**Kick-off: four-finger soft pneumatic gripper for food**

Packing lines that handle fruit, eggs and pastry with small delta and collaborative robots need a gripper that does not bruise or crush the goods. We will build a four-finger soft gripper, driven by air alone, with no electrical parts on the robot's wrist. Plan for 300 a year.

**Goods and duty**
- Round and uneven goods, 25 to 90 mm across.
- Payload 600 g, lifted at 0.5 g. Assume dry goods with a friction of 0.8.
- Closing time 50 ms.
- Life of ten million grips.

**Size and mass**
- At most 110 mm from the robot's flange face to the fingertips.
- At most 105 mm wide at rest, to reach into crates.
- At most 200 g, because the delta robots lose speed with every gram.

**What it must fit**
- Robot flange ISO 9409-1-31.5-4-M5.
- Our existing control box, which gives −0.5 to +1.0 bar through a single 4 mm hose. The hose ends in a push-in fitting with an M4 thread up to 3.5 mm long.
- Our optional spacer, which screws into an M5 thread on the tool axis, facing the goods.

**Environment and service**
- Whatever grips the goods must be safe for food contact. The gripper is rinsed after each shift.
- Line staff must be able to change a worn finger by hand, without tools, and must not be able to fit it the wrong way round.

**Cost and means**
This is a mid-priced product. Buyers compare it with simple suction tools, but they pay for gentle handling and quick finger changes. We are a small gripper maker and build to order. There is money for one modest mould set, not for several, and assembly has to be bench work for one person.

**Design reasoning**

**What the grip has to deliver**

Lifting 600 g at 0.5 g takes 0.6 × 14.7 = 8.8 N. Shared by four fingers at a friction of 0.8, each finger must press with 8.8 / (4 × 0.8) = 2.8 N. The air is fixed at −0.5 to +1.0 bar, so the finger's shape has to supply that force. Vacuum is also available, so a finger can be spread as well as curled.

**Where the fingers stand at rest**

Each finger is a moulded chamber with bellows on its outer side and a thick flat wall on its inner side. Pressure lengthens the bellows and the flat wall keeps its length, so the finger curls inward. Vacuum does the reverse.

The first choice is the resting pose. Parallel fingers rooted 29 mm from the axis would leave 34 mm between the last grip ribs. Opening to 90 mm would then take about 34° of outward bend, and I expect only about 23° at −0.5 bar. Moving parallel fingers out until they rest 67 mm apart makes the gripper 113 mm wide, over the limit.

I lean the fingers 15° outward instead, which makes a 75° cone. The last ribs then rest 67 mm apart. Goods of 90 mm need 14° outward and goods of 25 mm need 25° inward, against an expected range of 23° and 32°. The width at rest is 93 mm.

The roots are 41 mm apart. A finger turning about its own axis sweeps a radius of about 15 mm, so it can be turned in place past its neighbours.

**The finger as motor and hinge**

The finger is 71.8 mm long below its socket and 20 mm wide. It has six bellows and seven grip ribs, with a round groove 1.4 mm deep above each rib as a hinge. The bellows wall is 1.2 mm. Between the grooves the flat wall tapers from 6.4 mm near the root to 3.8 mm near the tip, because a thin one would stretch and waste the pressure.

I take the bend about the second groove:

| Contact | Lever | Torque needed for 2.8 N | Torque expected at 1 bar |
|---|---|---|---|
| Middle rib, goods of 80 mm | 21.6 mm | 0.060 N m | 0.123 N m (5.7 N) |
| Last rib, goods of 67 mm | 47.6 mm | 0.133 N m | 0.105 N m (2.2 N) |

The expected forces are estimates for silicone of 55 Shore A and still need a test. Both rows take the press as level. Large goods that the fingers wrap then have a margin, but what the outward lean takes from it on balls of 67 to 90 mm must be worked out before release. Goods pinched at the last ribs have no margin. The height limit would allow a finger about 12 mm longer, but the same torque would then give only 1.8 N at the last rib, so I leave that height unused. Goods of 25 mm, of which the fingers hold only about 300 g, need 600 / 300 = 2 times the torque, so taller bellows must be worked out, at a cost in width and closing time.

The material is blue, food-grade, platinum-cured silicone. It is pressed between two mould halves round one core, so there is no glued seam to open over ten million cycles. At 1,200 fingers a year, about five a working day, one mould set is enough. The core is up to 16.7 mm wide and leaves through a 12.3 mm neck, which the silicone can stretch to pass.

**Changing a finger by hand**

A screw for each finger needs a tool. A threaded root stops wherever the thread runs out, while the ribs must face the centre. I use a quarter-turn bayonet. A stainless insert in the finger's root has two lugs, 5 and 3.6 mm wide, and the wide one cannot enter the narrow way.

The lugs ride up a ramp, pass a crest 0.4 mm high and drop into seats. The spring is the finger's own neck. Unpressed, the collar would reach 1 mm past the socket's rim, and about 0.75 mm of that stretches the neck. At an estimated 25 N/mm this gives 19 N. Full vacuum lifts finger and insert with only 0.05 × 78.5 = 3.9 N, so the lugs stay seated. Pressure and payload pull them further in. I expect 0.25 to 0.5 N m to turn a finger on or off.

The insert is turned from stainless 303, and its lugs are milled. A stainless 304 ring, cut from tube, is crimped round the neck. It squeezes the 1.5 mm silicone wall to 1.1 mm over a barb, by 27%. An O-ring of 7.5 × 1.5 mm seals the insert in a 10 mm bore, squeezed by a fifth.

**One hub for flange, sockets and air**

The hub joins four tilted sockets, curved bayonet tracks and crossing air ways. A mould for it would need many slides, which 300 a year cannot repay. Milled from aluminium, its roughly 40 cm³ would weigh about 70 g more than in nylon and take the gripper over 200 g. It is therefore laser-sintered in PA12, with extra stock on the faces that matter. After cleaning and sealing, the flange, seats, bores and port are cut to size, and the hub is painted.

The robot flange is part of the hub: a 40 mm face, a 20 mm spigot, and two dowel holes. A separate adapter would add height, mass and a joint.

At 2 N m an M5 screw pulls with about 2 / (0.2 × 0.005) = 2,000 N. Under its 8.5 mm head that is 58 MPa, more than PA12 bears without creeping. Four stainless sleeves carry this load straight to the robot, at 2,000 / 21 mm² = 95 MPa.

Each socket also has a shallow square recess on its outer side and two raised bars on the side that faces the axis.

**Getting air past the screws**

The port sits in a diagonal face, between two fingers. With the screws also on the diagonals, one would stand right behind it. I turn the screw pattern by 15°, and a straight 3 mm inlet then passes the nearest sleeve seat with 1.45 mm of wall. It runs into one of four 3.2 mm channels that cross in the middle and end in the socket bores. All are wider than the roughly 2 mm bore of an M4 fitting, so the hub does not throttle the flow. None ends blind, so the powder can be blown out.

The M4 insert ends flush with a machined face for the fitting's gasket. It is 3 mm long. The drill's cone alone would stop a square-ended thread after 3.3 mm, and a 3.5 mm one would hold the gasket 0.2 mm off its face. A 4.2 mm relief, 0.7 mm deep behind the insert, therefore takes the thread's end with 0.2 mm to spare as drawn, and leaves 1.2 mm of wall to the nearest sleeve seat. The M5 spacer insert sits in the underside, with 3.6 mm of plastic between its hole and the air junction. A set screw closes it when no spacer is fitted. There are no cables.

**Assembly and service**

1. Heat-set the two inserts, fit the set screw and leak-test the hub.
2. Bond in the four sleeves from below.
3. Slip a ring over each finger's neck, push in the insert against its key, crimp the ring and add the O-ring.
4. Push each finger into its socket a quarter turn off, and turn it home.
5. Screw the hub to the robot from below, between the fingers, and connect the hose.

A worn finger is replaced complete with its insert.

**Check against the brief**

| Target | Verdict |
|---|---|
| Goods 25 to 90 mm | To be tested. The last ribs should reach 21 to 104 mm. |
| 600 g at 0.5 g | To be tested on goods of 70 mm and more that the fingers wrap. Missed on balls near 90 mm, and when pinched: about 480 g at 67 mm, 350 g at 35 mm and 300 g at 25 mm. |
| No bruising or crushing | Not shown. The expected press of up to 5.7 N a finger, and the higher one that balls near 90 mm need, must be tried on fruit, eggs and pastry |
| Closing in 50 ms | To be tested |
| Ten million grips | To be tested |
| 110 mm long | Met, 96.5 mm at rest and about 97 mm as the fingers swing through upright |
| 105 mm wide at rest | Met as drawn, 93 mm; to be checked again with the taller bellows and moved sockets |
| 200 g | Met, about 150 g |
| Flange, M5 spacer thread | Met, four M5 screws on a 31.5 mm circle round a 20 mm spigot, and an M5 insert on the tool axis, facing the goods |
| M4 hose fitting | Met only at the drawn size, 3 + 0.7 = 3.7 mm of depth for up to 3.5 mm of thread. The hub's general tolerance of ±0.3 mm allows 3.4 mm, so this depth needs its own limit of at least 3.5 mm |
| Air alone, one hose, no electrical parts | Met |
| One mould set, bench work for one person | Mould set met; bench work to be tested |
| Food contact | Food-grade silicone; migration to be tested |
| Rinsing | Sealed hub; to be tested |
| Finger change by hand, one way round | Keying met by the unequal lugs; turning effort to be tested |
| Mid-priced | Not costed; the unit cost at 300 a year is needed before the design is released |

Four weak spots remain:
- Moist goods halve the payload.
- Lost air drops the load. At most 600 g of food falls, but whether a collaborative robot can stay open is still to be settled by a risk assessment. The instructions for the gripper, not yet written, must forbid standing or reaching under the goods' path. A fast delta robot, which would throw the goods, stays behind its usual fence.
- Fingers 20 mm wide touch each other at a gap of about 20 mm, so much smaller goods are held poorly.
- Balls near 90 mm sit low between fingers that lean out by almost 30°, so their hold needs an early trial. At 29° only 0.8 × cos 29° − sin 29° = 0.215 of the press lifts, so 600 g takes 8.8 / (4 × 0.215) = 10 N a finger, not 5.7 N. The sockets must move outward and lean less. Whether the 12 mm of width left is enough for that and for the taller bellows must still be drawn.

The model that follows does not have the taller bellows, the moved sockets or the limit on the port's depth yet. Its release must wait for all three.

design.py (build123d, millimetres) builds the pieces and their assembly, and ends with product, the parts list, where each made piece names the folder of its shop programs. Its other words: bodies: what moves as one, the first standing still; joins: how the copies of a body hold; joints: a tree, each at 0 in the pose drawn; order: each copy with the way it comes from, and how far; show: about six seconds of the product at work; stands: false if it is held, hung or bolted down; mounted: what a wall, door or bench holds; set: formed after fitting; flexes: a piece that bends as the hinge; carries: the load of its use; yearly: how many are made in a year; spec: the ratings, loads, sizes and flows of such a product; drives: what moves each axis; tools: tool points with their payload; tolerances: datums, sizes and fits that matter, by piece.

FILE: design.py
"""Centric soft gripper: four pneumatic silicone fingers on a 75 degree cone, -0.5 to +1.0 bar."""
from functools import cache
from math import cos, dist, exp, pi, radians, sin, sqrt, tan

from build123d import *


# Layout. A socket's frame has its origin in the middle of the rim, x outward and z up the finger's axis.
FINGERS = 4
CONE = 75
TILT = 90 - CONE
HEIGHT = 94.3
ROOT_R, ROOT_DROP = 29, 22.8

# Hub, from the middle of its top face
HUB_H, HUB_FLATS, HUB_LEVEL = 17.5, 47, 29
TOP_EDGE_R, BLEND_R = 1, 1.5
SOCKET_W, SOCKET_CORNER_R, SOCKET_L = 22, 2.5, 30
BADGE, BADGE_R, BADGE_AT, BADGE_DEPTH, BADGE_BEVEL = 5, 1, 4.9, 0.3, 0.25
BAR_W, BAR_H, BARS_AT = 1.7, 0.4, (2.9, 6.7)
BAR_L = 10

# Robot flange, ISO 9409-1-31.5-4-M5; the pattern is turned so that the air passes beside a screw
# Four DIN 7984 M5 x 20 go into the robot from below, at 2 N m with thread lock, and engage 4.5 mm
BOSS_D, BOSS_H, BOSS_BLEND_R = 40, 2.2, 1.8
SPIGOT_D, SPIGOT_H, SPIGOT_CHAMFER = 20, 1.8, 0.4
BOLT_CIRCLE, BOLTS, BOLT_ANGLE = 31.5, 4, 30
DOWEL_D, DOWEL_DEPTH, DOWELS, DOWEL_ANGLE = 5, 4, 2, BOLT_ANGLE - 45
SLEEVE_SEAT_D, SLEEVE_FLOOR, HEAD_ROOM_D = 7.5, 12.5, 9.8
SLEEVE_BORE, SLEEVE_FLANGE_D, SLEEVE_FLANGE_H = 5.3, 9.4, 0.8
BOND_PLAY, LEAD_IN = 0.1, 0.3
SLEEVE_D, SLEEVE_L = SLEEVE_SEAT_D - BOND_PLAY, SLEEVE_FLOOR + BOSS_H

# Air port, for an M4 push-in fitting with 4 mm tube and up to 3.5 mm of thread, hand-tight at 0.3 N m.
# The insert is led in by its own pilot end, and ends flush with a machined face, on which the fitting's gasket seals all round it.
PORT_ANGLE, PORT_DROP, PORT_D = 225, 8, 5
PORT_THREAD, PORT_L, PORT_FACE_D = 4, 3, 8
PORT_RELIEF_D, PORT_RELIEF = 4.2, 0.7  # behind the insert, for a thread that ends square

# Air ways and accessory thread
CHANNEL_D, CHANNEL_DROP, JUNCTION_D = 3.2, 4.9, 5
INLET_D, INLET_START, INLET_END = 3, 21, 12.5  # from the tool axis, at the port and at the front channel
ACCESSORY_THREAD, ACCESSORY_D, ACCESSORY_L = 5, 6, 5
MELT_ROOM_D, MELT_ROOM = 5.2, 1.5  # behind that insert's shoulder
SCREW_KEY, SCREW_KEY_DEPTH, SCREW_POINT = 2.5, 2, 0.75  # ISO 4026 M5

# Finger root, as heights above the socket's rim
THROAT_D, NECK_D, NECK_L = 13.3, 16.3, 6.5  # the core leaves through this throat
BEAD_D, BEAD_FROM, BEAD_RAMP = 12.3, 4.6, 0.5  # inside the neck, locked behind the stem's barb
STEM_END, NOSE_D, NOSE_L, STEM_D = -1, 11.5, 1.5, 13.1  # clear of the throat, so that the neck can stretch
BARB_D, BARB_FROM, BARB_CREST, BARB_TO, BARB_EDGE = 13.6, 3.2, 3.9, 4.5, 0.15
RECESS_D = 10.6  # behind the barb; it takes the bead and the silicone that the crimp displaces
RING_D, RING_WALL, RING_L = 17.462, 0.5, 5  # 11/16 inch tube
CRIMP_BORE, RING_MOUTH, RING_TAPER = 15.8, 0.7, 0.7
SHOULDER_D, SHOULDER_FROM, SHOULDER_TOP = 17, 7.5, 8
KEY_FLAT, KEY_W = 6.7, 5  # clocks the finger on its insert
# The collar's face is drawn unpressed, into the rim. The crimp takes 0.25 of that; the rest stretches the neck,
# a spring of 25 N/mm that keeps the lugs in their seats with 19 N.
CUSHION_H, CUSHION_INSET = 1, 0.2

# Bayonet: a quarter turn, clockwise to lock as seen from the fingertip; on and off with 0.25 to 0.5 N m
POCKET_D, POCKET_MOUTH = 18.2, 1.1
GUIDE_D, SEAL_D, GUIDE_PLAY, GUIDE_LEAD = 11, 10, 0.04, 0.4  # reamed in line; they guide the insert's waist and plug
WAIST_D, PLUG_D = GUIDE_D - GUIDE_PLAY, SEAL_D - GUIDE_PLAY
LUG_D, LUG_FROM, LUG_TO, LUG_ROOT_R = 16, 11, 13, 1.7
LUGS = ((180, 5), (0, 3.6))  # direction and width: unequal, so the ribs can only face inward
WAY_IN_W, ROOT_ROOM_D = 7.2, 12  # room for the lugs' roots, on their way in and over the ledge
RAMP_L, RAMP_FOOT = 3, 1.2  # from below the seat up to the crest; it draws the collar against the rim
DETENT_H, DETENT_RAMP = 0.4, 1.1  # past the crest the lugs drop into their seats; they climb out at 20 degrees
PRINT_PLAY, SEAT_PLAY, END_PLAY, LOCK_TURN = 0.3, 0.15, 0.8, 90
PLUG_TOP, PLUG_LEAD = 18, 0.5
AIR_BORE, STEM_BORE, STEM_BORE_TOP = 5, 8.5, 11.5
GROOVE_D, GROOVE_FROM, GROOVE_W = 7.6, 14.5, 2
O_RING_BORE, O_RING_CORD = 7.5, 1.5  # squeezed by a fifth
O_RING_AT = GROOVE_FROM + GROOVE_W / 2
SEAL_TOP, SEAL_MOUTH_D, SEAL_LEAD, DRILL_POINT = 18.6, 10.8, 0.7, 118

# Finger. Places are (distance below the rim, distance outward from the socket's axis).
FINGER_W, FINGER_L, FLAT, FLAT_EDGE_R = 20, 71.8, -10.1, 0.9
BLADE_T, BLADE_CORNER_R, BLADE_BLEND = 4.6, 2, 7  # arches lower than the last turn square
RIBS, RIB_PITCH, RIB_W, RIB_H, RIB_L, RIB_RAKE, RIB_EDGE_R = 7, 8.65, 4, 2.1, 18, 0.2, 0.3
FLEXURE_AT, FLEXURE_W, FLEXURE_DEPTH = 6.9, 4.8, 1.4
BELLOWS_PITCH = 9.2
CRESTS = (9.7, 9.1, 8.1, 6.8)
VALLEYS = (3.6, 3.3, 2.6, 1.7, 0.4)
FLANKS = (0, 1.1, 1.6, 2.5, 4.5, 7.1, 7.7, 8.1)  # places within one pitch, from valley over crest
ROUNDING = 0.7  # of valleys and crests
ROOT_RIDGE = ((4.2, 6.6), (5.3, 5.4), (5.8, 4.1))
TIP_RIDGE = ((43.7, 0.4), (44.8, 1.1), (45.3, 2.8), (46.1, 4.4), (47.7, 5), (50.1, 4.1), (50.9, 1.6), (51.3, -0.2),
             (51.9, -0.9), (52.8, -0.1), (54.1, 2), (55.8, 2.9), (58.3, 2), (60, -1.4), (62, -4.1), (65.5, -5.2))
SWEEP, SWEEP_AT, SWEEP_SPREAD = 3.6, 50, 7  # the last valley's flanks run on toward the tip
COLLAR = ((0, 11, -11, 22, 2.5), (1.5, 10.7, -10.9, 21.9, 2.4), (3, 10, -10.7, 21.5, 2.1),
          (4.2, 9, -10.4, 20.9, 1.6), (4.9, 8.1, -10.3, 20.5, 1.2), (5.3, 7, -10.2, 20.3, 1))  # place, outer, inner, width, corner
WALL, CHAMBER_W, CHAMBER_FLARE, CHAMBER_CORNER_R = 1.2, 15.3, 0.11, 1  # the chamber widens with its height
LEAD_OUT_W, LEAD_OUT_END = 11, 7  # it narrows toward the throat, so that the core opens the collar as a wedge
FUNNEL_FROM, FUNNEL_TO, FUNNEL_D = 1.8, 4.6, 6
FLOOR, FLOOR_FALL = -3.2, 0.055  # the flat wall is thick, so that it keeps its length, and tapers to the tip
CHAMBER_FLANKS = (0, 1.9, 2.7, 3.3, 4.6, 6.2, 6.5, 7.3)
ROOT_CHAMBER = ((1, 5.6), (3.2, 5), (4.5, 3.4))
TIP_CHAMBER = ((43.7, -0.9), (45.6, -0.1), (46.5, 1.8), (47, 3.1), (48, 3.7), (49.2, 2.8), (49.6, 0.6), (50.3, -1.4),
               (51.9, -2.7), (53.7, -1.6), (55, 0.8), (56.2, 1.6), (57.5, 0.7), (58.3, -1), (59.3, -3.2))
SKIN_FULLNESS, CHAMBER_FULLNESS = (0.83, 0.68, 0.95), (0.79, 0.63, 0)  # of the arches: upward, across, and added at the blade
STATION, FAIRING = 1, 6  # step between sections along the ridge; steps over which their feet are evened out
NOSE_ANGLES = (27, 54, 80)  # sections round the blade's edge

# Motion. In silicone of 55 Shore A a free fingertip swings about 50 mm inward at 1 bar and 27 mm outward at -0.5 bar.
NEUTRAL, LAST_CHAMBER = -4, 56
PIVOT = (NEUTRAL, 0, -FLEXURE_AT - RIB_PITCH)
SPREAD, CURL, TIPS_MEET = -23, 32, 28
PRESSURE, GRIP_SECONDS, PAYLOAD_KG = 1, 0.05, 0.6
RIB_PLACES = [FLEXURE_AT + (k + 0.5) * RIB_PITCH for k in range(RIBS)]
GRIP_POINT = (FLAT - RIB_H, 0, -RIB_PLACES[-1])
# At 1 bar the middle rib presses with over 5 N on goods of 80 mm; the last rib with 2.2 N on 67 mm, 1.6 N on 35 mm and 1.1 N on 15 mm.
# The payload is for goods of 70 mm and more that the fingers wrap, but not for balls near 90 mm, which need 10 N a finger.
# Pinched at the last ribs, dry goods (friction 0.8) that are
# lifted at 0.5 g may weigh 0.48, 0.35 and 0.24 kg at those three sizes, and moist ones half of that.
MIDDLE_RIB_NEWTONS, LAST_RIB_NEWTONS = 5.7, 2.2
PEAK_TORQUE = round(MIDDLE_RIB_NEWTONS * (RIB_PLACES[RIBS // 2] + PIVOT[2]) / 1000, 3)
RATED_TORQUE = round(LAST_RIB_NEWTONS * (RIB_PLACES[-1] + PIVOT[2]) / 1000, 3)

FROM_BELOW = (Align.CENTER, Align.CENTER, Align.MIN)
FROM_ABOVE = (Align.CENTER, Align.CENTER, Align.MAX)
SOCKETS = [Rot(0, 0, k * 360 / FINGERS) * Pos(ROOT_R, 0, -ROOT_DROP) * Rot(0, -TILT, 0) for k in range(FINGERS)]
BOLT_PLACES = [Rot(0, 0, BOLT_ANGLE + k * 360 / BOLTS) * Pos(BOLT_CIRCLE / 2, 0, 0) for k in range(BOLTS)]
DOWEL_PLACES = [Rot(0, 0, DOWEL_ANGLE + k * 360 / DOWELS) * Pos(BOLT_CIRCLE / 2, 0, BOSS_H) for k in range(DOWELS)]
PORT = Rot(0, 0, PORT_ANGLE) * Pos(HUB_FLATS / 2, 0, -PORT_DROP) * Rot(0, 90, 0)


def polar(r, angle):
    return r * cos(radians(angle)), r * sin(radians(angle))


def drill_point(d):
    """From a drill's tip to its full diameter."""
    return d / 2 / tan(radians(DRILL_POINT / 2))


def d_section(z, outer, inner, width, corner):
    """The D outline of socket and collar: flat toward the centre, round outside."""
    half = width / 2
    with BuildSketch(Plane.XY.offset(z)) as section:
        with BuildLine():
            FilletPolyline((outer - half, half), (inner, half), (inner, -half), (outer - half, -half), radius=corner)
            ThreePointArc((outer - half, -half), (outer, 0), (outer - half, half))
        make_face()
    return section.sketch


def lug_outline(play=0):
    """The bayonet's two lugs on their waist."""
    with BuildSketch() as outline:
        for direction, width in LUGS:
            Rectangle(LUG_D, width + 2 * play, rotation=direction, align=(Align.MIN, Align.CENTER))
        Circle(LUG_D / 2 + play, mode=Mode.INTERSECT)
        Circle(WAIST_D / 2 + play)
        roots = [v for v in outline.vertices() if abs(Vector(v).length - WAIST_D / 2 - play) < 0.01 and abs(v.Y) > 1]
        fillet(roots, LUG_ROOT_R - play)
    return outline.sketch


def bayonet_track():
    """Each lug's way round: up a ramp, over a crest and down into a seat that ends in a stop"""
    foot, crest, roof = LUG_FROM - RAMP_FOOT, LUG_FROM + DETENT_H, LUG_TO + END_PLAY
    with BuildPart() as track:
        for direction, width in LUGS:
            edge, flank = width / 2 + PRINT_PLAY, width / 2 + SEAT_PLAY
            with BuildSketch(Plane.YZ.rotated((0, 0, direction - LOCK_TURN))):
                Polygon((0, foot), (edge, foot), (edge + RAMP_L, crest), (0, crest), align=None)
            extrude(amount=LUG_D)
            with BuildSketch(Plane.XY.offset(crest)):
                Rectangle(LUG_D, LUG_D, rotation=direction - LOCK_TURN, align=Align.MIN)
            extrude(amount=roof - crest)
            with BuildSketch(Plane.YZ.rotated((0, 0, direction))):
                Polygon((-flank - DETENT_RAMP, crest), (-flank, LUG_FROM), (flank, LUG_FROM), (flank, roof), (-flank, roof),
                        (-flank, crest), align=None)
            extrude(amount=LUG_D)
        Cylinder(LUG_D / 2 + PRINT_PLAY, roof, align=FROM_BELOW, mode=Mode.INTERSECT)
    return track.part


def socket_room(stock):
    """All that is hollow in one socket: pocket, guide, bayonet track and seal bore"""
    pocket_r, guide_r, seal_r, root_r = POCKET_D / 2, GUIDE_D / 2 - stock, SEAL_D / 2 - stock, ROOT_ROOM_D / 2
    ledge, roof = SHOULDER_TOP + END_PLAY, LUG_TO + END_PLAY
    lugs, track = lug_outline(PRINT_PLAY), bayonet_track()
    with BuildPart() as room:
        with BuildSketch(Plane.XZ):
            Polygon((0, 0), (pocket_r + POCKET_MOUTH, 0), (pocket_r, POCKET_MOUTH), (pocket_r, ledge),
                    (guide_r + GUIDE_LEAD + stock, ledge), (guide_r, ledge + GUIDE_LEAD + stock), (guide_r, LUG_FROM),
                    (root_r, LUG_FROM), (root_r, roof), (SEAL_MOUTH_D / 2, roof), (SEAL_D / 2, roof + SEAL_LEAD),
                    (seal_r, roof + SEAL_LEAD + stock), (seal_r, SEAL_TOP), (0, SEAL_TOP + drill_point(2 * seal_r)), align=None)
        revolve(axis=Axis.Z)
        # The lugs enter a quarter turn back
        with BuildSketch(Plane.XY.offset(ledge).rotated((0, 0, -LOCK_TURN))):
            add(lugs)
            Rectangle(2 * LUG_D, WAY_IN_W, mode=Mode.INTERSECT)
        extrude(amount=roof - ledge)
        add(track)
    return room.part


def badge_recess():
    """The shallow rounded square on a socket's outer side."""
    with BuildPart() as recess:
        with BuildSketch(Plane.YZ):
            with Locations((0, BADGE_AT)):
                RectangleRounded(BADGE, BADGE, BADGE_R)
        extrude(amount=SOCKET_W)
        Cylinder(SOCKET_W / 2 - BADGE_DEPTH, SOCKET_L, rotation=(0, 0, 180), mode=Mode.SUBTRACT)
    return recess.part


@cache
def make_hub(stock=0):
    """With stock, it is the sintered blank: so much more on every face that is cut afterwards."""
    half = SOCKET_W / 2
    rim, room, badge = d_section(0, half, -half, SOCKET_W, SOCKET_CORNER_R), socket_room(stock), badge_recess()
    start = Vector(*polar(INLET_START, PORT_ANGLE), -PORT_DROP)
    inlet = Vector(0, -INLET_END, -CHANNEL_DROP) - start
    with BuildPart() as hub:
        # Plate, with a facet underneath square to each finger
        with BuildSketch():
            Rectangle(HUB_FLATS, HUB_FLATS, rotation=45)
        extrude(amount=-HUB_H)
        for k in range(FINGERS):
            split(bisect_by=Plane(Rot(0, 0, k * 360 / FINGERS) * Pos(HUB_LEVEL / 2, 0, -HUB_H) * Rot(0, -TILT, 0)))
        # Sockets, blended into the plate
        for place in SOCKETS:
            extrude(place * rim, amount=SOCKET_L, dir=Plane(place).z_dir)
        split(bisect_by=Plane.XY, keep=Keep.BOTTOM)
        fillet(hub.edges().filter_by(Axis.Z), BLEND_R)
        fillet(hub.faces().sort_by(Axis.Z)[-1].edges(), TOP_EDGE_R)
        # A bevelled recess outside each socket, two raised bars inside
        with Locations(*SOCKETS):
            add(badge, mode=Mode.SUBTRACT)
        chamfer([edge for face in hub.faces() for wire in face.inner_wires() for edge in wire.edges()], BADGE_BEVEL)
        with Locations(*[place * Pos(-half, 0, z) for place in SOCKETS for z in BARS_AT]):
            Box(2 * BAR_H, BAR_L, BAR_W)
        # Flange boss and spigot
        Cylinder(BOSS_D / 2, BOSS_H + stock, align=FROM_BELOW)
        fillet(hub.faces().filter_by(Plane.XY).sort_by(Axis.Z)[-2].inner_wires()[0].edges(), BOSS_BLEND_R)
        Cylinder(SPIGOT_D / 2 + stock, BOSS_H + SPIGOT_H, align=FROM_BELOW)
        chamfer(hub.edges().sort_by(Axis.Z)[-1], SPIGOT_CHAMFER + stock)
        with Locations(*[place * Pos(0, 0, stock) for place in DOWEL_PLACES]):
            CounterSinkHole(DOWEL_D / 2 - stock, DOWEL_D / 2 + LEAD_IN + stock, DOWEL_DEPTH, 90)
        # Sleeve seats, with a straight way for the screw heads past the sockets' inner corners
        with Locations(*[place * Pos(0, 0, -SLEEVE_FLOOR - stock) * Rot(180, 0, 0) for place in BOLT_PLACES]):
            Cylinder(HEAD_ROOM_D / 2, SOCKET_L, align=FROM_BELOW, mode=Mode.SUBTRACT)
            CounterSinkHole(SLEEVE_SEAT_D / 2 - stock, SLEEVE_SEAT_D / 2 + LEAD_IN + stock, SOCKET_L, 90)
        with Locations(*SOCKETS):
            add(room, mode=Mode.SUBTRACT)
        # Port: the insert stops on the cone that the drill leaves
        with Locations(PORT):
            if stock:
                Cylinder(PORT_FACE_D / 2, 2 * stock)
            Cylinder(PORT_D / 2 - stock, 2 * PORT_L, mode=Mode.SUBTRACT)
            with Locations((0, 0, -PORT_L)):
                Cone(0, PORT_D / 2 - stock, drill_point(PORT_D - 2 * stock), align=FROM_ABOVE, mode=Mode.SUBTRACT)
                Cylinder(PORT_RELIEF_D / 2 - stock, PORT_RELIEF, align=FROM_ABOVE, mode=Mode.SUBTRACT)
        # Air: a straight inlet beside the screw, and four straight channels; none ends blind, so the powder blows out
        with Locations(Plane(start, z_dir=inlet)):
            Cylinder(INLET_D / 2, inlet.length, align=FROM_BELOW, mode=Mode.SUBTRACT)
        with Locations((0, 0, -CHANNEL_DROP)):
            Sphere(JUNCTION_D / 2, rotation=(0, 0, 45), mode=Mode.SUBTRACT)
        with Locations(*[Rot(0, 0, k * 360 / FINGERS) * Pos(1, 0, -CHANNEL_DROP) * Rot(0, 90, 0) for k in range(FINGERS)]):
            Cylinder(CHANNEL_D / 2, ROOT_R - SEAL_TOP * sin(radians(TILT)), align=FROM_BELOW, mode=Mode.SUBTRACT)
        # Seat of the accessory insert, with a shoulder
        with Locations(Pos(0, 0, -HUB_H) * Rot(180, 0, 0)):
            CounterSinkHole(ACCESSORY_D / 2, ACCESSORY_D / 2 + LEAD_IN, ACCESSORY_L, 90)
            Hole(MELT_ROOM_D / 2, ACCESSORY_L + MELT_ROOM)
    return hub.part


def bellows_ridge(wall, flanks):
    """The four even bellows along the finger's middle: valley, flank, crest, flank."""
    points = []
    for k, crest in enumerate(CRESTS):
        start, before, after = FLEXURE_AT + k * BELLOWS_PITCH, VALLEYS[k] - wall, VALLEYS[k + 1] - wall
        top, toe = crest - wall, ROUNDING + wall / 6
        rising, falling = (before + top + wall) / 2, (top + after + wall) / 2
        heights = (before, before + toe, rising, top - ROUNDING, top, top - ROUNDING, falling, after + toe)
        points += [(start + step, height) for step, height in zip(flanks, heights)]
    return points


def stations(ridge):
    """Even steps along a ridge: (place, height) on it, and the place on the flat side under each."""
    curve = Edge.make_spline([Vector(*point) for point in ridge])
    count = round(curve.length / STATION)
    points = [tuple(curve @ (k / count))[:2] for k in range(count + 1)]
    for k, point in enumerate(points):
        reach = min(k, count - k, FAIRING)
        near = range(-reach, reach + 1)
        foot = sum(points[k + j][0] * (reach + 1 - abs(j)) for j in near) / (reach + 1) ** 2
        yield point, foot + SWEEP * exp(-((foot - SWEEP_AT) / SWEEP_SPREAD) ** 2)


def arch_section(foot, ridge, width, corner, fullness=SKIN_FULLNESS):
    """An arch from the flat side to the ridge: round when it is high, squarer when it is as low as the blade."""
    high, half = dist(foot, ridge), width / 2
    up, across, blade = fullness
    low = blade * exp(-(high / BLADE_BLEND) ** 4)
    shoulder, crown = corner + (high - corner) * (up + (1 - up) * low), half * (across + (1 - across) * low)
    plane = Plane((foot[1], 0, -foot[0]), x_dir=(ridge[1] - foot[1], 0, foot[0] - ridge[0]), z_dir=(ridge[0] - foot[0], 0, ridge[1] - foot[1]))
    with BuildSketch(plane) as section:
        with BuildLine():
            Line((0, corner - half), (0, half - corner))
            for side in (-1, 1):
                RadiusArc((0, side * (half - corner)), (corner, side * half), side * corner)
                Bezier((corner, side * half), (shoulder, side * half), (high, side * crown), (high, 0))
        make_face()
    return section.sketch


def flat_side(place):
    """The gripping side, with a round flexure groove above each rib."""
    off = min(abs(place - FLEXURE_AT - k * RIB_PITCH) for k in range(RIBS))
    return FLAT + FLEXURE_DEPTH * cos(pi * min(off / FLEXURE_W, 0.5)) ** 2


@cache
def finger_skin():
    """The finger's outside, solid."""
    nose = BLADE_T / 2
    ridge = [*ROOT_RIDGE, *bellows_ridge(0, FLANKS), *TIP_RIDGE, (FINGER_L - nose, FLAT + BLADE_T)]
    sections = [arch_section((foot, flat_side(foot)), point, FINGER_W, FLAT_EDGE_R) for point, foot in stations(ridge)]
    for angle in NOSE_ANGLES:
        along, up = FINGER_L - nose + nose * sin(radians(angle)), cos(radians(angle))
        sections.append(arch_section((along, FLAT + nose * (1 - up)), (along, FLAT + nose * (1 + up)),
                                     FINGER_W - 2 * BLADE_CORNER_R * (1 - up), FLAT_EDGE_R * up))
    collar = [d_section(-place, *sizes) for place, *sizes in COLLAR]
    inside = SOCKET_W / 2 - CUSHION_INSET
    cushion = d_section(0, inside, -inside, 2 * inside, SOCKET_CORNER_R - CUSHION_INSET)
    with BuildPart() as rib:
        with BuildSketch(Plane.XZ):
            Polygon((FLAT + 1, RIB_W / 2), (FLAT - RIB_H, RIB_W / 2 + RIB_RAKE), (FLAT - RIB_H, 2 * RIB_RAKE - RIB_W / 2),
                    (FLAT + 1, -RIB_W / 2 - RIB_RAKE), align=None)
        extrude(amount=RIB_L / 2, both=True)
        fillet(rib.faces().sort_by(Axis.X)[0].edges(), RIB_EDGE_R)
    with BuildPart() as skin:
        loft(sections)
        loft(collar)
        with Locations(*[(0, 0, -place) for place in RIB_PLACES]):
            add(rib.part)
        # Neck for the clamp ring, with a key against the insert's flat
        with BuildSketch(Plane.XY.offset(NECK_L)):
            Circle(NECK_D / 2)
            with Locations((0, KEY_FLAT)):
                Rectangle(KEY_W, NECK_D, align=(Align.CENTER, Align.MIN), mode=Mode.INTERSECT)
        extrude(amount=SHOULDER_FROM - NECK_L)
        Cylinder(NECK_D / 2, NECK_L, align=FROM_BELOW)
        extrude(cushion, CUSHION_H, dir=(0, 0, 1))
    return skin.part


@cache
def finger_chamber():
    """Throat and six linked air chambers"""
    ridge = [*ROOT_CHAMBER, *bellows_ridge(WALL, CHAMBER_FLANKS), *TIP_CHAMBER]
    sections = []
    for (place, height), foot in stations(ridge):
        floor = FLOOR - FLOOR_FALL * place
        lead_out = cos(pi / 2 * min((place - ridge[0][0]) / (LEAD_OUT_END - ridge[0][0]), 1)) ** 2
        width = (CHAMBER_W + CHAMBER_FLARE * (height - floor)) * (1 - lead_out) + LEAD_OUT_W * lead_out
        foot += (place - foot) * (floor - FLAT) / (height - FLAT)
        sections.append(arch_section((foot, floor), (place, height), width, CHAMBER_CORNER_R, CHAMBER_FULLNESS))
    with BuildPart() as chamber:
        loft(sections)
        with BuildSketch(Plane.XZ):
            Polygon(*[(d / 2, z) for d, z in (
                (0, -FUNNEL_TO), (FUNNEL_D, -FUNNEL_TO), (THROAT_D, -FUNNEL_FROM), (THROAT_D, BEAD_FROM), (BEAD_D, BEAD_FROM + BEAD_RAMP),
                (BEAD_D, NECK_L), (0, NECK_L))], align=None)
        revolve(axis=Axis.Z)
    return chamber.part


@cache
def make_finger():
    skin, chamber = finger_skin(), finger_chamber()
    with BuildPart() as finger:
        add(skin)
        add(chamber, mode=Mode.SUBTRACT)
    return finger.part


@cache
def make_root_insert():
    """Barbed stem for the finger's neck, land and shoulder for the clamp ring, waist, bayonet lugs and seal plug"""
    lugs = lug_outline()
    with BuildPart() as insert:
        with BuildSketch(Plane.XZ):
            Polygon(*[(d / 2, z) for d, z in (
                (STEM_BORE, STEM_END), (NOSE_D, STEM_END), (STEM_D, STEM_END + NOSE_L), (STEM_D, BARB_FROM), (BARB_D, BARB_CREST),
                (BARB_D, BARB_TO - BARB_EDGE), (BARB_D - 2 * BARB_EDGE, BARB_TO), (RECESS_D, BARB_TO), (RECESS_D, NECK_L),
                (CRIMP_BORE, NECK_L), (CRIMP_BORE, SHOULDER_FROM), (SHOULDER_D, SHOULDER_FROM), (SHOULDER_D, SHOULDER_TOP),
                (WAIST_D, SHOULDER_TOP), (WAIST_D, LUG_FROM), (LUG_D, LUG_FROM), (LUG_D, LUG_TO - LEAD_IN), (LUG_D - 2 * LEAD_IN, LUG_TO),
                (PLUG_D, LUG_TO), (PLUG_D, GROOVE_FROM), (GROOVE_D, GROOVE_FROM), (GROOVE_D, GROOVE_FROM + GROOVE_W),
                (PLUG_D, GROOVE_FROM + GROOVE_W), (PLUG_D, PLUG_TOP - PLUG_LEAD), (PLUG_D - PLUG_LEAD, PLUG_TOP), (AIR_BORE, PLUG_TOP),
                (AIR_BORE, STEM_BORE_TOP + drill_point(STEM_BORE - AIR_BORE)), (STEM_BORE, STEM_BORE_TOP))], align=None)
        revolve(axis=Axis.Z)
        with BuildSketch(Plane.XY.offset(LUG_FROM)):
            Circle(LUG_D / 2)
            add(lugs, mode=Mode.SUBTRACT)
        extrude(amount=LUG_TO - LUG_FROM, mode=Mode.SUBTRACT)
        with Locations((0, KEY_FLAT, NECK_L)):
            Box(SHOULDER_D, SHOULDER_D, SHOULDER_TOP - NECK_L, align=(Align.CENTER, Align.MIN, Align.MIN), mode=Mode.SUBTRACT)
    return insert.part


def make_clamp_ring(bore=CRIMP_BORE):
    """Crimped round the finger's neck and the insert's land; its mouth stays wide and spares the silicone"""
    mouth = RING_D / 2 - RING_WALL
    outside = sqrt(bore ** 2 / 4 + RING_D ** 2 / 4 - mouth ** 2)
    with BuildPart() as ring:
        with BuildSketch(Plane.XZ):
            Polygon((mouth, 0), (RING_D / 2, 0), (RING_D / 2, RING_MOUTH), (outside, RING_MOUTH + RING_TAPER), (outside, RING_L),
                    (bore / 2, RING_L), (bore / 2, RING_MOUTH + RING_TAPER), (mouth, RING_MOUTH), align=None)
        revolve(axis=Axis.Z)
    return ring.part


def make_flange_sleeve():
    """Carries an M5 flange screw's preload through the plastic; its end is left square, to bear on the robot"""
    with BuildPart() as sleeve:
        Cylinder(SLEEVE_D / 2, SLEEVE_L, align=FROM_BELOW)
        Cylinder(SLEEVE_FLANGE_D / 2, SLEEVE_FLANGE_H, align=FROM_ABOVE)
        Hole(SLEEVE_BORE / 2)
    return sleeve.part


def make_o_ring():
    with BuildPart() as ring:
        Torus((O_RING_BORE + O_RING_CORD) / 2, O_RING_CORD / 2)
    return ring.part


def make_heat_set_insert(thread, d, length):
    """Brass, drawn at the catalogue's hole size d; its knurls, 0.4 larger across, melt into the seat and are left off"""
    with BuildPart() as insert:
        Cylinder(d / 2, length, align=FROM_ABOVE)
        Hole(thread / 2)
    return insert.part


def make_port_insert():
    return make_heat_set_insert(PORT_THREAD, PORT_D, PORT_L)


def make_accessory_insert():
    return make_heat_set_insert(ACCESSORY_THREAD, ACCESSORY_D, ACCESSORY_L)


def make_blanking_screw():
    """ISO 4026 M5, set with thread lock while no spacer is fitted"""
    with BuildPart() as screw:
        Cylinder(ACCESSORY_THREAD / 2, ACCESSORY_L, align=FROM_ABOVE)
        chamfer(screw.edges().sort_by(Axis.Z)[0], SCREW_POINT)
        with BuildSketch():
            RegularPolygon(SCREW_KEY / 2, 6, major_radius=False)
        extrude(amount=-SCREW_KEY_DEPTH, mode=Mode.SUBTRACT)
    return screw.part


HUB = Pos(0, 0, HEIGHT)
ROOTS = [HUB * place for place in SOCKETS]
UNDERSIDE = HUB * Pos(0, 0, -HUB_H) * Rot(180, 0, 0)

if __name__ == "__main__":
    finger, root_insert, clamp_ring, o_ring = make_finger(), make_root_insert(), make_clamp_ring(), make_o_ring()
    flange_sleeve = make_flange_sleeve()
    assembly = Compound(children=[
        HUB * make_hub(),  # Hub-1
        *[HUB * place * Pos(0, 0, -SLEEVE_FLOOR) * flange_sleeve for place in BOLT_PLACES],  # Flange sleeve
        HUB * PORT * make_port_insert(),  # Port insert-1
        UNDERSIDE * make_accessory_insert(),  # Accessory insert-1
        UNDERSIDE * make_blanking_screw(),  # Blanking screw-1
        *[root * finger for root in ROOTS],  # Finger
        *[root * root_insert for root in ROOTS],  # Root insert
        *[root * Pos(0, 0, SHOULDER_FROM - RING_L) * clamp_ring for root in ROOTS],  # Clamp ring
        *[root * Pos(0, 0, O_RING_AT) * o_ring for root in ROOTS],  # O-ring
    ])


def point(place, *local):
    return list((place * Pos(*local)).position)


def way(place, *local):
    return list((place * Pos(*local)).position - place.position)


def all_fingers(angle, seconds):
    return {"move": {f"curl {n}": angle for n, _ in NUMBERED}, "seconds": seconds}


def finger_steps(n, root):
    up, down = way(root, 0, 0, 1), way(root, 0, 0, -1)
    return [
        {"group": f"finger module {n}", "steps": [
            {"put": [f"Finger-{n}"]},
            {"put": [f"Clamp ring-{n}"], "from": up, "travel": 15},
            {"put": [f"Root insert-{n}"], "from": up, "travel": 15},  # the ring is crimped after this step
            {"put": [f"O-ring-{n}"], "from": up, "travel": 8}]},
        {"put": [f"@finger module {n}"], "from": down, "travel": PLUG_TOP + 7,
         "turn": {"at": point(root, 0, 0, 0), "axis": up, "angle": -LOCK_TURN}}]


def sleeve_seat_fits(place):
    """The reamed seat, and the shoulder that brings the sleeve's end flush with the flange face."""
    return [{"at": point(place, 0, 0, -SLEEVE_FLOOR / 2), "d": SLEEVE_SEAT_D, "size": "H9", "position": 0.1},
            {"at": point(place, HEAD_ROOM_D / 2 - LEAD_IN, 0, -SLEEVE_FLOOR), "place": 0.05}]


def socket_fits(place):
    """Guide, seal bore and the lugs' room. Rim and seat set the collar's preload, and are gauged with a plug that has the lugs."""
    return [{"at": point(place, 0, 0, LUG_FROM - 1), "d": GUIDE_D, "size": "H9"},
            {"at": point(place, 0, 0, O_RING_AT), "d": SEAL_D, "size": "H9", "ra": 1.6},
            {"at": point(place, -LUG_D / 2 - PRINT_PLAY, 0, LUG_FROM + 1), "size": [-0.3, 0.3]},
            {"at": point(place, LEAD_IN - SOCKET_W / 2, 0, 0), "place": 0.2},
            {"at": point(place, -(GUIDE_D + LUG_D) / 4, 0, LUG_FROM), "place": 0.2}]


NUMBERED = list(enumerate(ROOTS, 1))
SLEEVES = [f"Flange sleeve-{n + 1}" for n in range(BOLTS)]

# Supply: one air line of -0.5 to +1.0 bar from the outside control box, through the port to all four fingers.
# The gripper has no cable, board or sensor; vented, the fingers relax.
product = {
    "name": "Four-finger centric soft pneumatic gripper",
    "yearly": 300,
    "pieces": {
        "Hub": {"folder": "hub", "material": "PA12", "finish": "#8b8b86 paint"},
        "Finger": {"folder": "finger", "material": "silicone", "finish": "#3c96bd rubber"},
        "Root insert": {"folder": "root_insert", "material": "stainless steel 303", "finish": "stainless steel"},
        "Clamp ring": {"folder": "clamp_ring", "material": "stainless steel 304", "finish": "stainless steel", "set": True},
        "Flange sleeve": {"folder": "flange_sleeve", "material": "stainless steel 303", "finish": "stainless steel"},
        "Port insert": {"bought": f"INSERT M{PORT_THREAD}x{PORT_L}", "finish": "blackened brass"},
        "O-ring": {"bought": f"ORING {O_RING_BORE}x{O_RING_CORD}", "material": "silicone"},
        "Accessory insert": {"bought": f"INSERT M{ACCESSORY_THREAD}x{ACCESSORY_L}"},
        "Blanking screw": {"bought": f"ISO4026 M{ACCESSORY_THREAD}x{ACCESSORY_L}", "material": "stainless steel 304", "finish": "stainless steel"},
    },
    "bodies": {"hub": ["Hub-1"], **{f"finger {n}": [f"Finger-{n}"] for n, _ in NUMBERED}},
    "joins": [
        # Epoxy only keeps the sleeves in the hub; no air passes them
        *[[sleeve, "Hub-1", "glue"] for sleeve in SLEEVES],
        # Both inserts are heat-set and hold by their knurls
        ["Port insert-1", "Hub-1", "press"],
        ["Accessory insert-1", "Hub-1", "press"],
        # A bayonet: the lugs carry the pull, and snap over a crest into seats that keep them from turning back
        *[[f"Root insert-{n}", "Hub-1", "snap"] for n, _ in NUMBERED],
        # One crimp: it squeezes the neck onto the barb by 27%, and the insert's land is only its stop
        *[[f"Clamp ring-{n}", f"Finger-{n}", "crimp"] for n, _ in NUMBERED],
        *[[f"Clamp ring-{n}", f"Root insert-{n}", "crimp"] for n, _ in NUMBERED],
        *[[f"Finger-{n}", f"Root insert-{n}", "crimp"] for n, _ in NUMBERED],
    ],
    # A finger curls along its whole length while its collar stays on the socket
    # Neighbours touch at a gap of 20 mm, and press each other aside to reach 15 mm
    "joints": [{"name": f"curl {n}", "type": "hinge", "on": "hub", "moves": f"finger {n}", "flexes": f"Finger-{n}",
                "at": point(root, *PIVOT), "axis": way(root, 0, 1, 0), "range": [SPREAD, CURL]} for n, root in NUMBERED],
    # The chamber of each finger is its actuator; all four share one air line and cannot move singly
    "drives": [{"joint": f"curl {n}", "by": [f"Root insert-{n}", f"Finger-{n}"],
                "rated": RATED_TORQUE, "peak": PEAK_TORQUE, "speed": TIPS_MEET / GRIP_SECONDS} for n, _ in NUMBERED],
    # Each finger carries a quarter of the payload
    "tools": [{"on": f"Finger-{n}", "at": point(root, *GRIP_POINT), "payload_kg": PAYLOAD_KG / FINGERS} for n, root in NUMBERED],
    "order": [
        {"put": ["Hub-1"]},
        {"put": ["Accessory insert-1"], "from": [0, 0, -1], "travel": 20},
        {"put": ["Blanking screw-1"], "from": [0, 0, -1], "travel": 20},
        {"put": ["Port insert-1"], "from": way(PORT, 0, 0, 1), "travel": 15},
        {"put": SLEEVES, "from": [0, 0, -1], "travel": 30},
        *[step for n, root in NUMBERED for step in finger_steps(n, root)],
    ],
    "show": [all_fingers(SPREAD, 1.2), all_fingers(TIPS_MEET, 1.5), all_fingers(TIPS_MEET, 0.8), all_fingers(SPREAD, 1.5), all_fingers(0, 1)],
    "carries": [{"on": [f"Finger-{n}" for n, _ in NUMBERED], "newtons": round(PAYLOAD_KG * 9.81, 1)}],
    "tolerances": {
        "Hub": {"general": "ISO 2768-c", "datums": [[0, (SPIGOT_D + BOSS_D) / 4, BOSS_H], [SPIGOT_D / 2, 0, BOSS_H + SPIGOT_H / 2]],
                "features": [{"at": [SPIGOT_D / 2, 0, BOSS_H + SPIGOT_H / 2], "size": "h9"},
                             *[{"at": point(place, 0, 0, -DOWEL_DEPTH / 2), "d": DOWEL_D, "size": "H8", "position": 0.1} for place in DOWEL_PLACES],
                             *[feature for place in BOLT_PLACES for feature in sleeve_seat_fits(place)],
                             *[feature for place in SOCKETS for feature in socket_fits(place)]]},
        "Root insert": {"general": "ISO 2768-mK", "datums": [[-(WAIST_D + LUG_D) / 4, 0, LUG_FROM], [WAIST_D / 2, 0, LUG_FROM - 1]],
                        "features": [{"at": [WAIST_D / 2, 0, LUG_FROM - 1], "size": "h9"},
                                     {"at": [PLUG_D / 2, 0, PLUG_TOP - 1], "size": "h9"},
                                     {"at": [GROOVE_D / 2, 0, O_RING_AT], "size": "h9", "ra": 1.6},
                                     {"at": [-LUG_D / 2, 0, LUG_FROM + 1], "size": "h11"},
                                     {"at": [BARB_D / 2, 0, (BARB_CREST + BARB_TO) / 2], "size": "js11"},
                                     {"at": [(RECESS_D + CRIMP_BORE) / 4, 0, NECK_L], "place": 0.05}]},
        "Flange sleeve": {"general": "ISO 2768-mK", "datums": [[(SLEEVE_D + SLEEVE_FLANGE_D) / 4, 0, 0]],
                          "features": [{"at": [SLEEVE_D / 2, 0, SLEEVE_L / 2], "size": "h9"},
                                       {"at": [(SLEEVE_BORE + SLEEVE_D) / 4, 0, SLEEVE_L], "place": 0.03}]},
    },
    "stands": False,
    "mounted": ["Hub-1"],
    "spec": {
        "grams": 150,
        "size": [93, 93, HEIGHT + BOSS_H + SPIGOT_H],
        "mates": [["Hub-1", f"PCD {BOLT_CIRCLE}"], ["Port insert-1", f"M{PORT_THREAD}"]],
        "loads": [*[{"in": f"Finger-{n}", "bar": PRESSURE} for n, _ in NUMBERED], {"in": "Hub-1", "bar": PRESSURE}],
        # The air has no outlet: it fills the last chamber and leaves the way it came
        "flows": [{"of": "air", "bar": PRESSURE, "in": point(HUB * PORT, 0, 0, -1), "out": point(root, NEUTRAL, 0, -LAST_CHAMBER), "bore": 2} for root in ROOTS],
    },
}
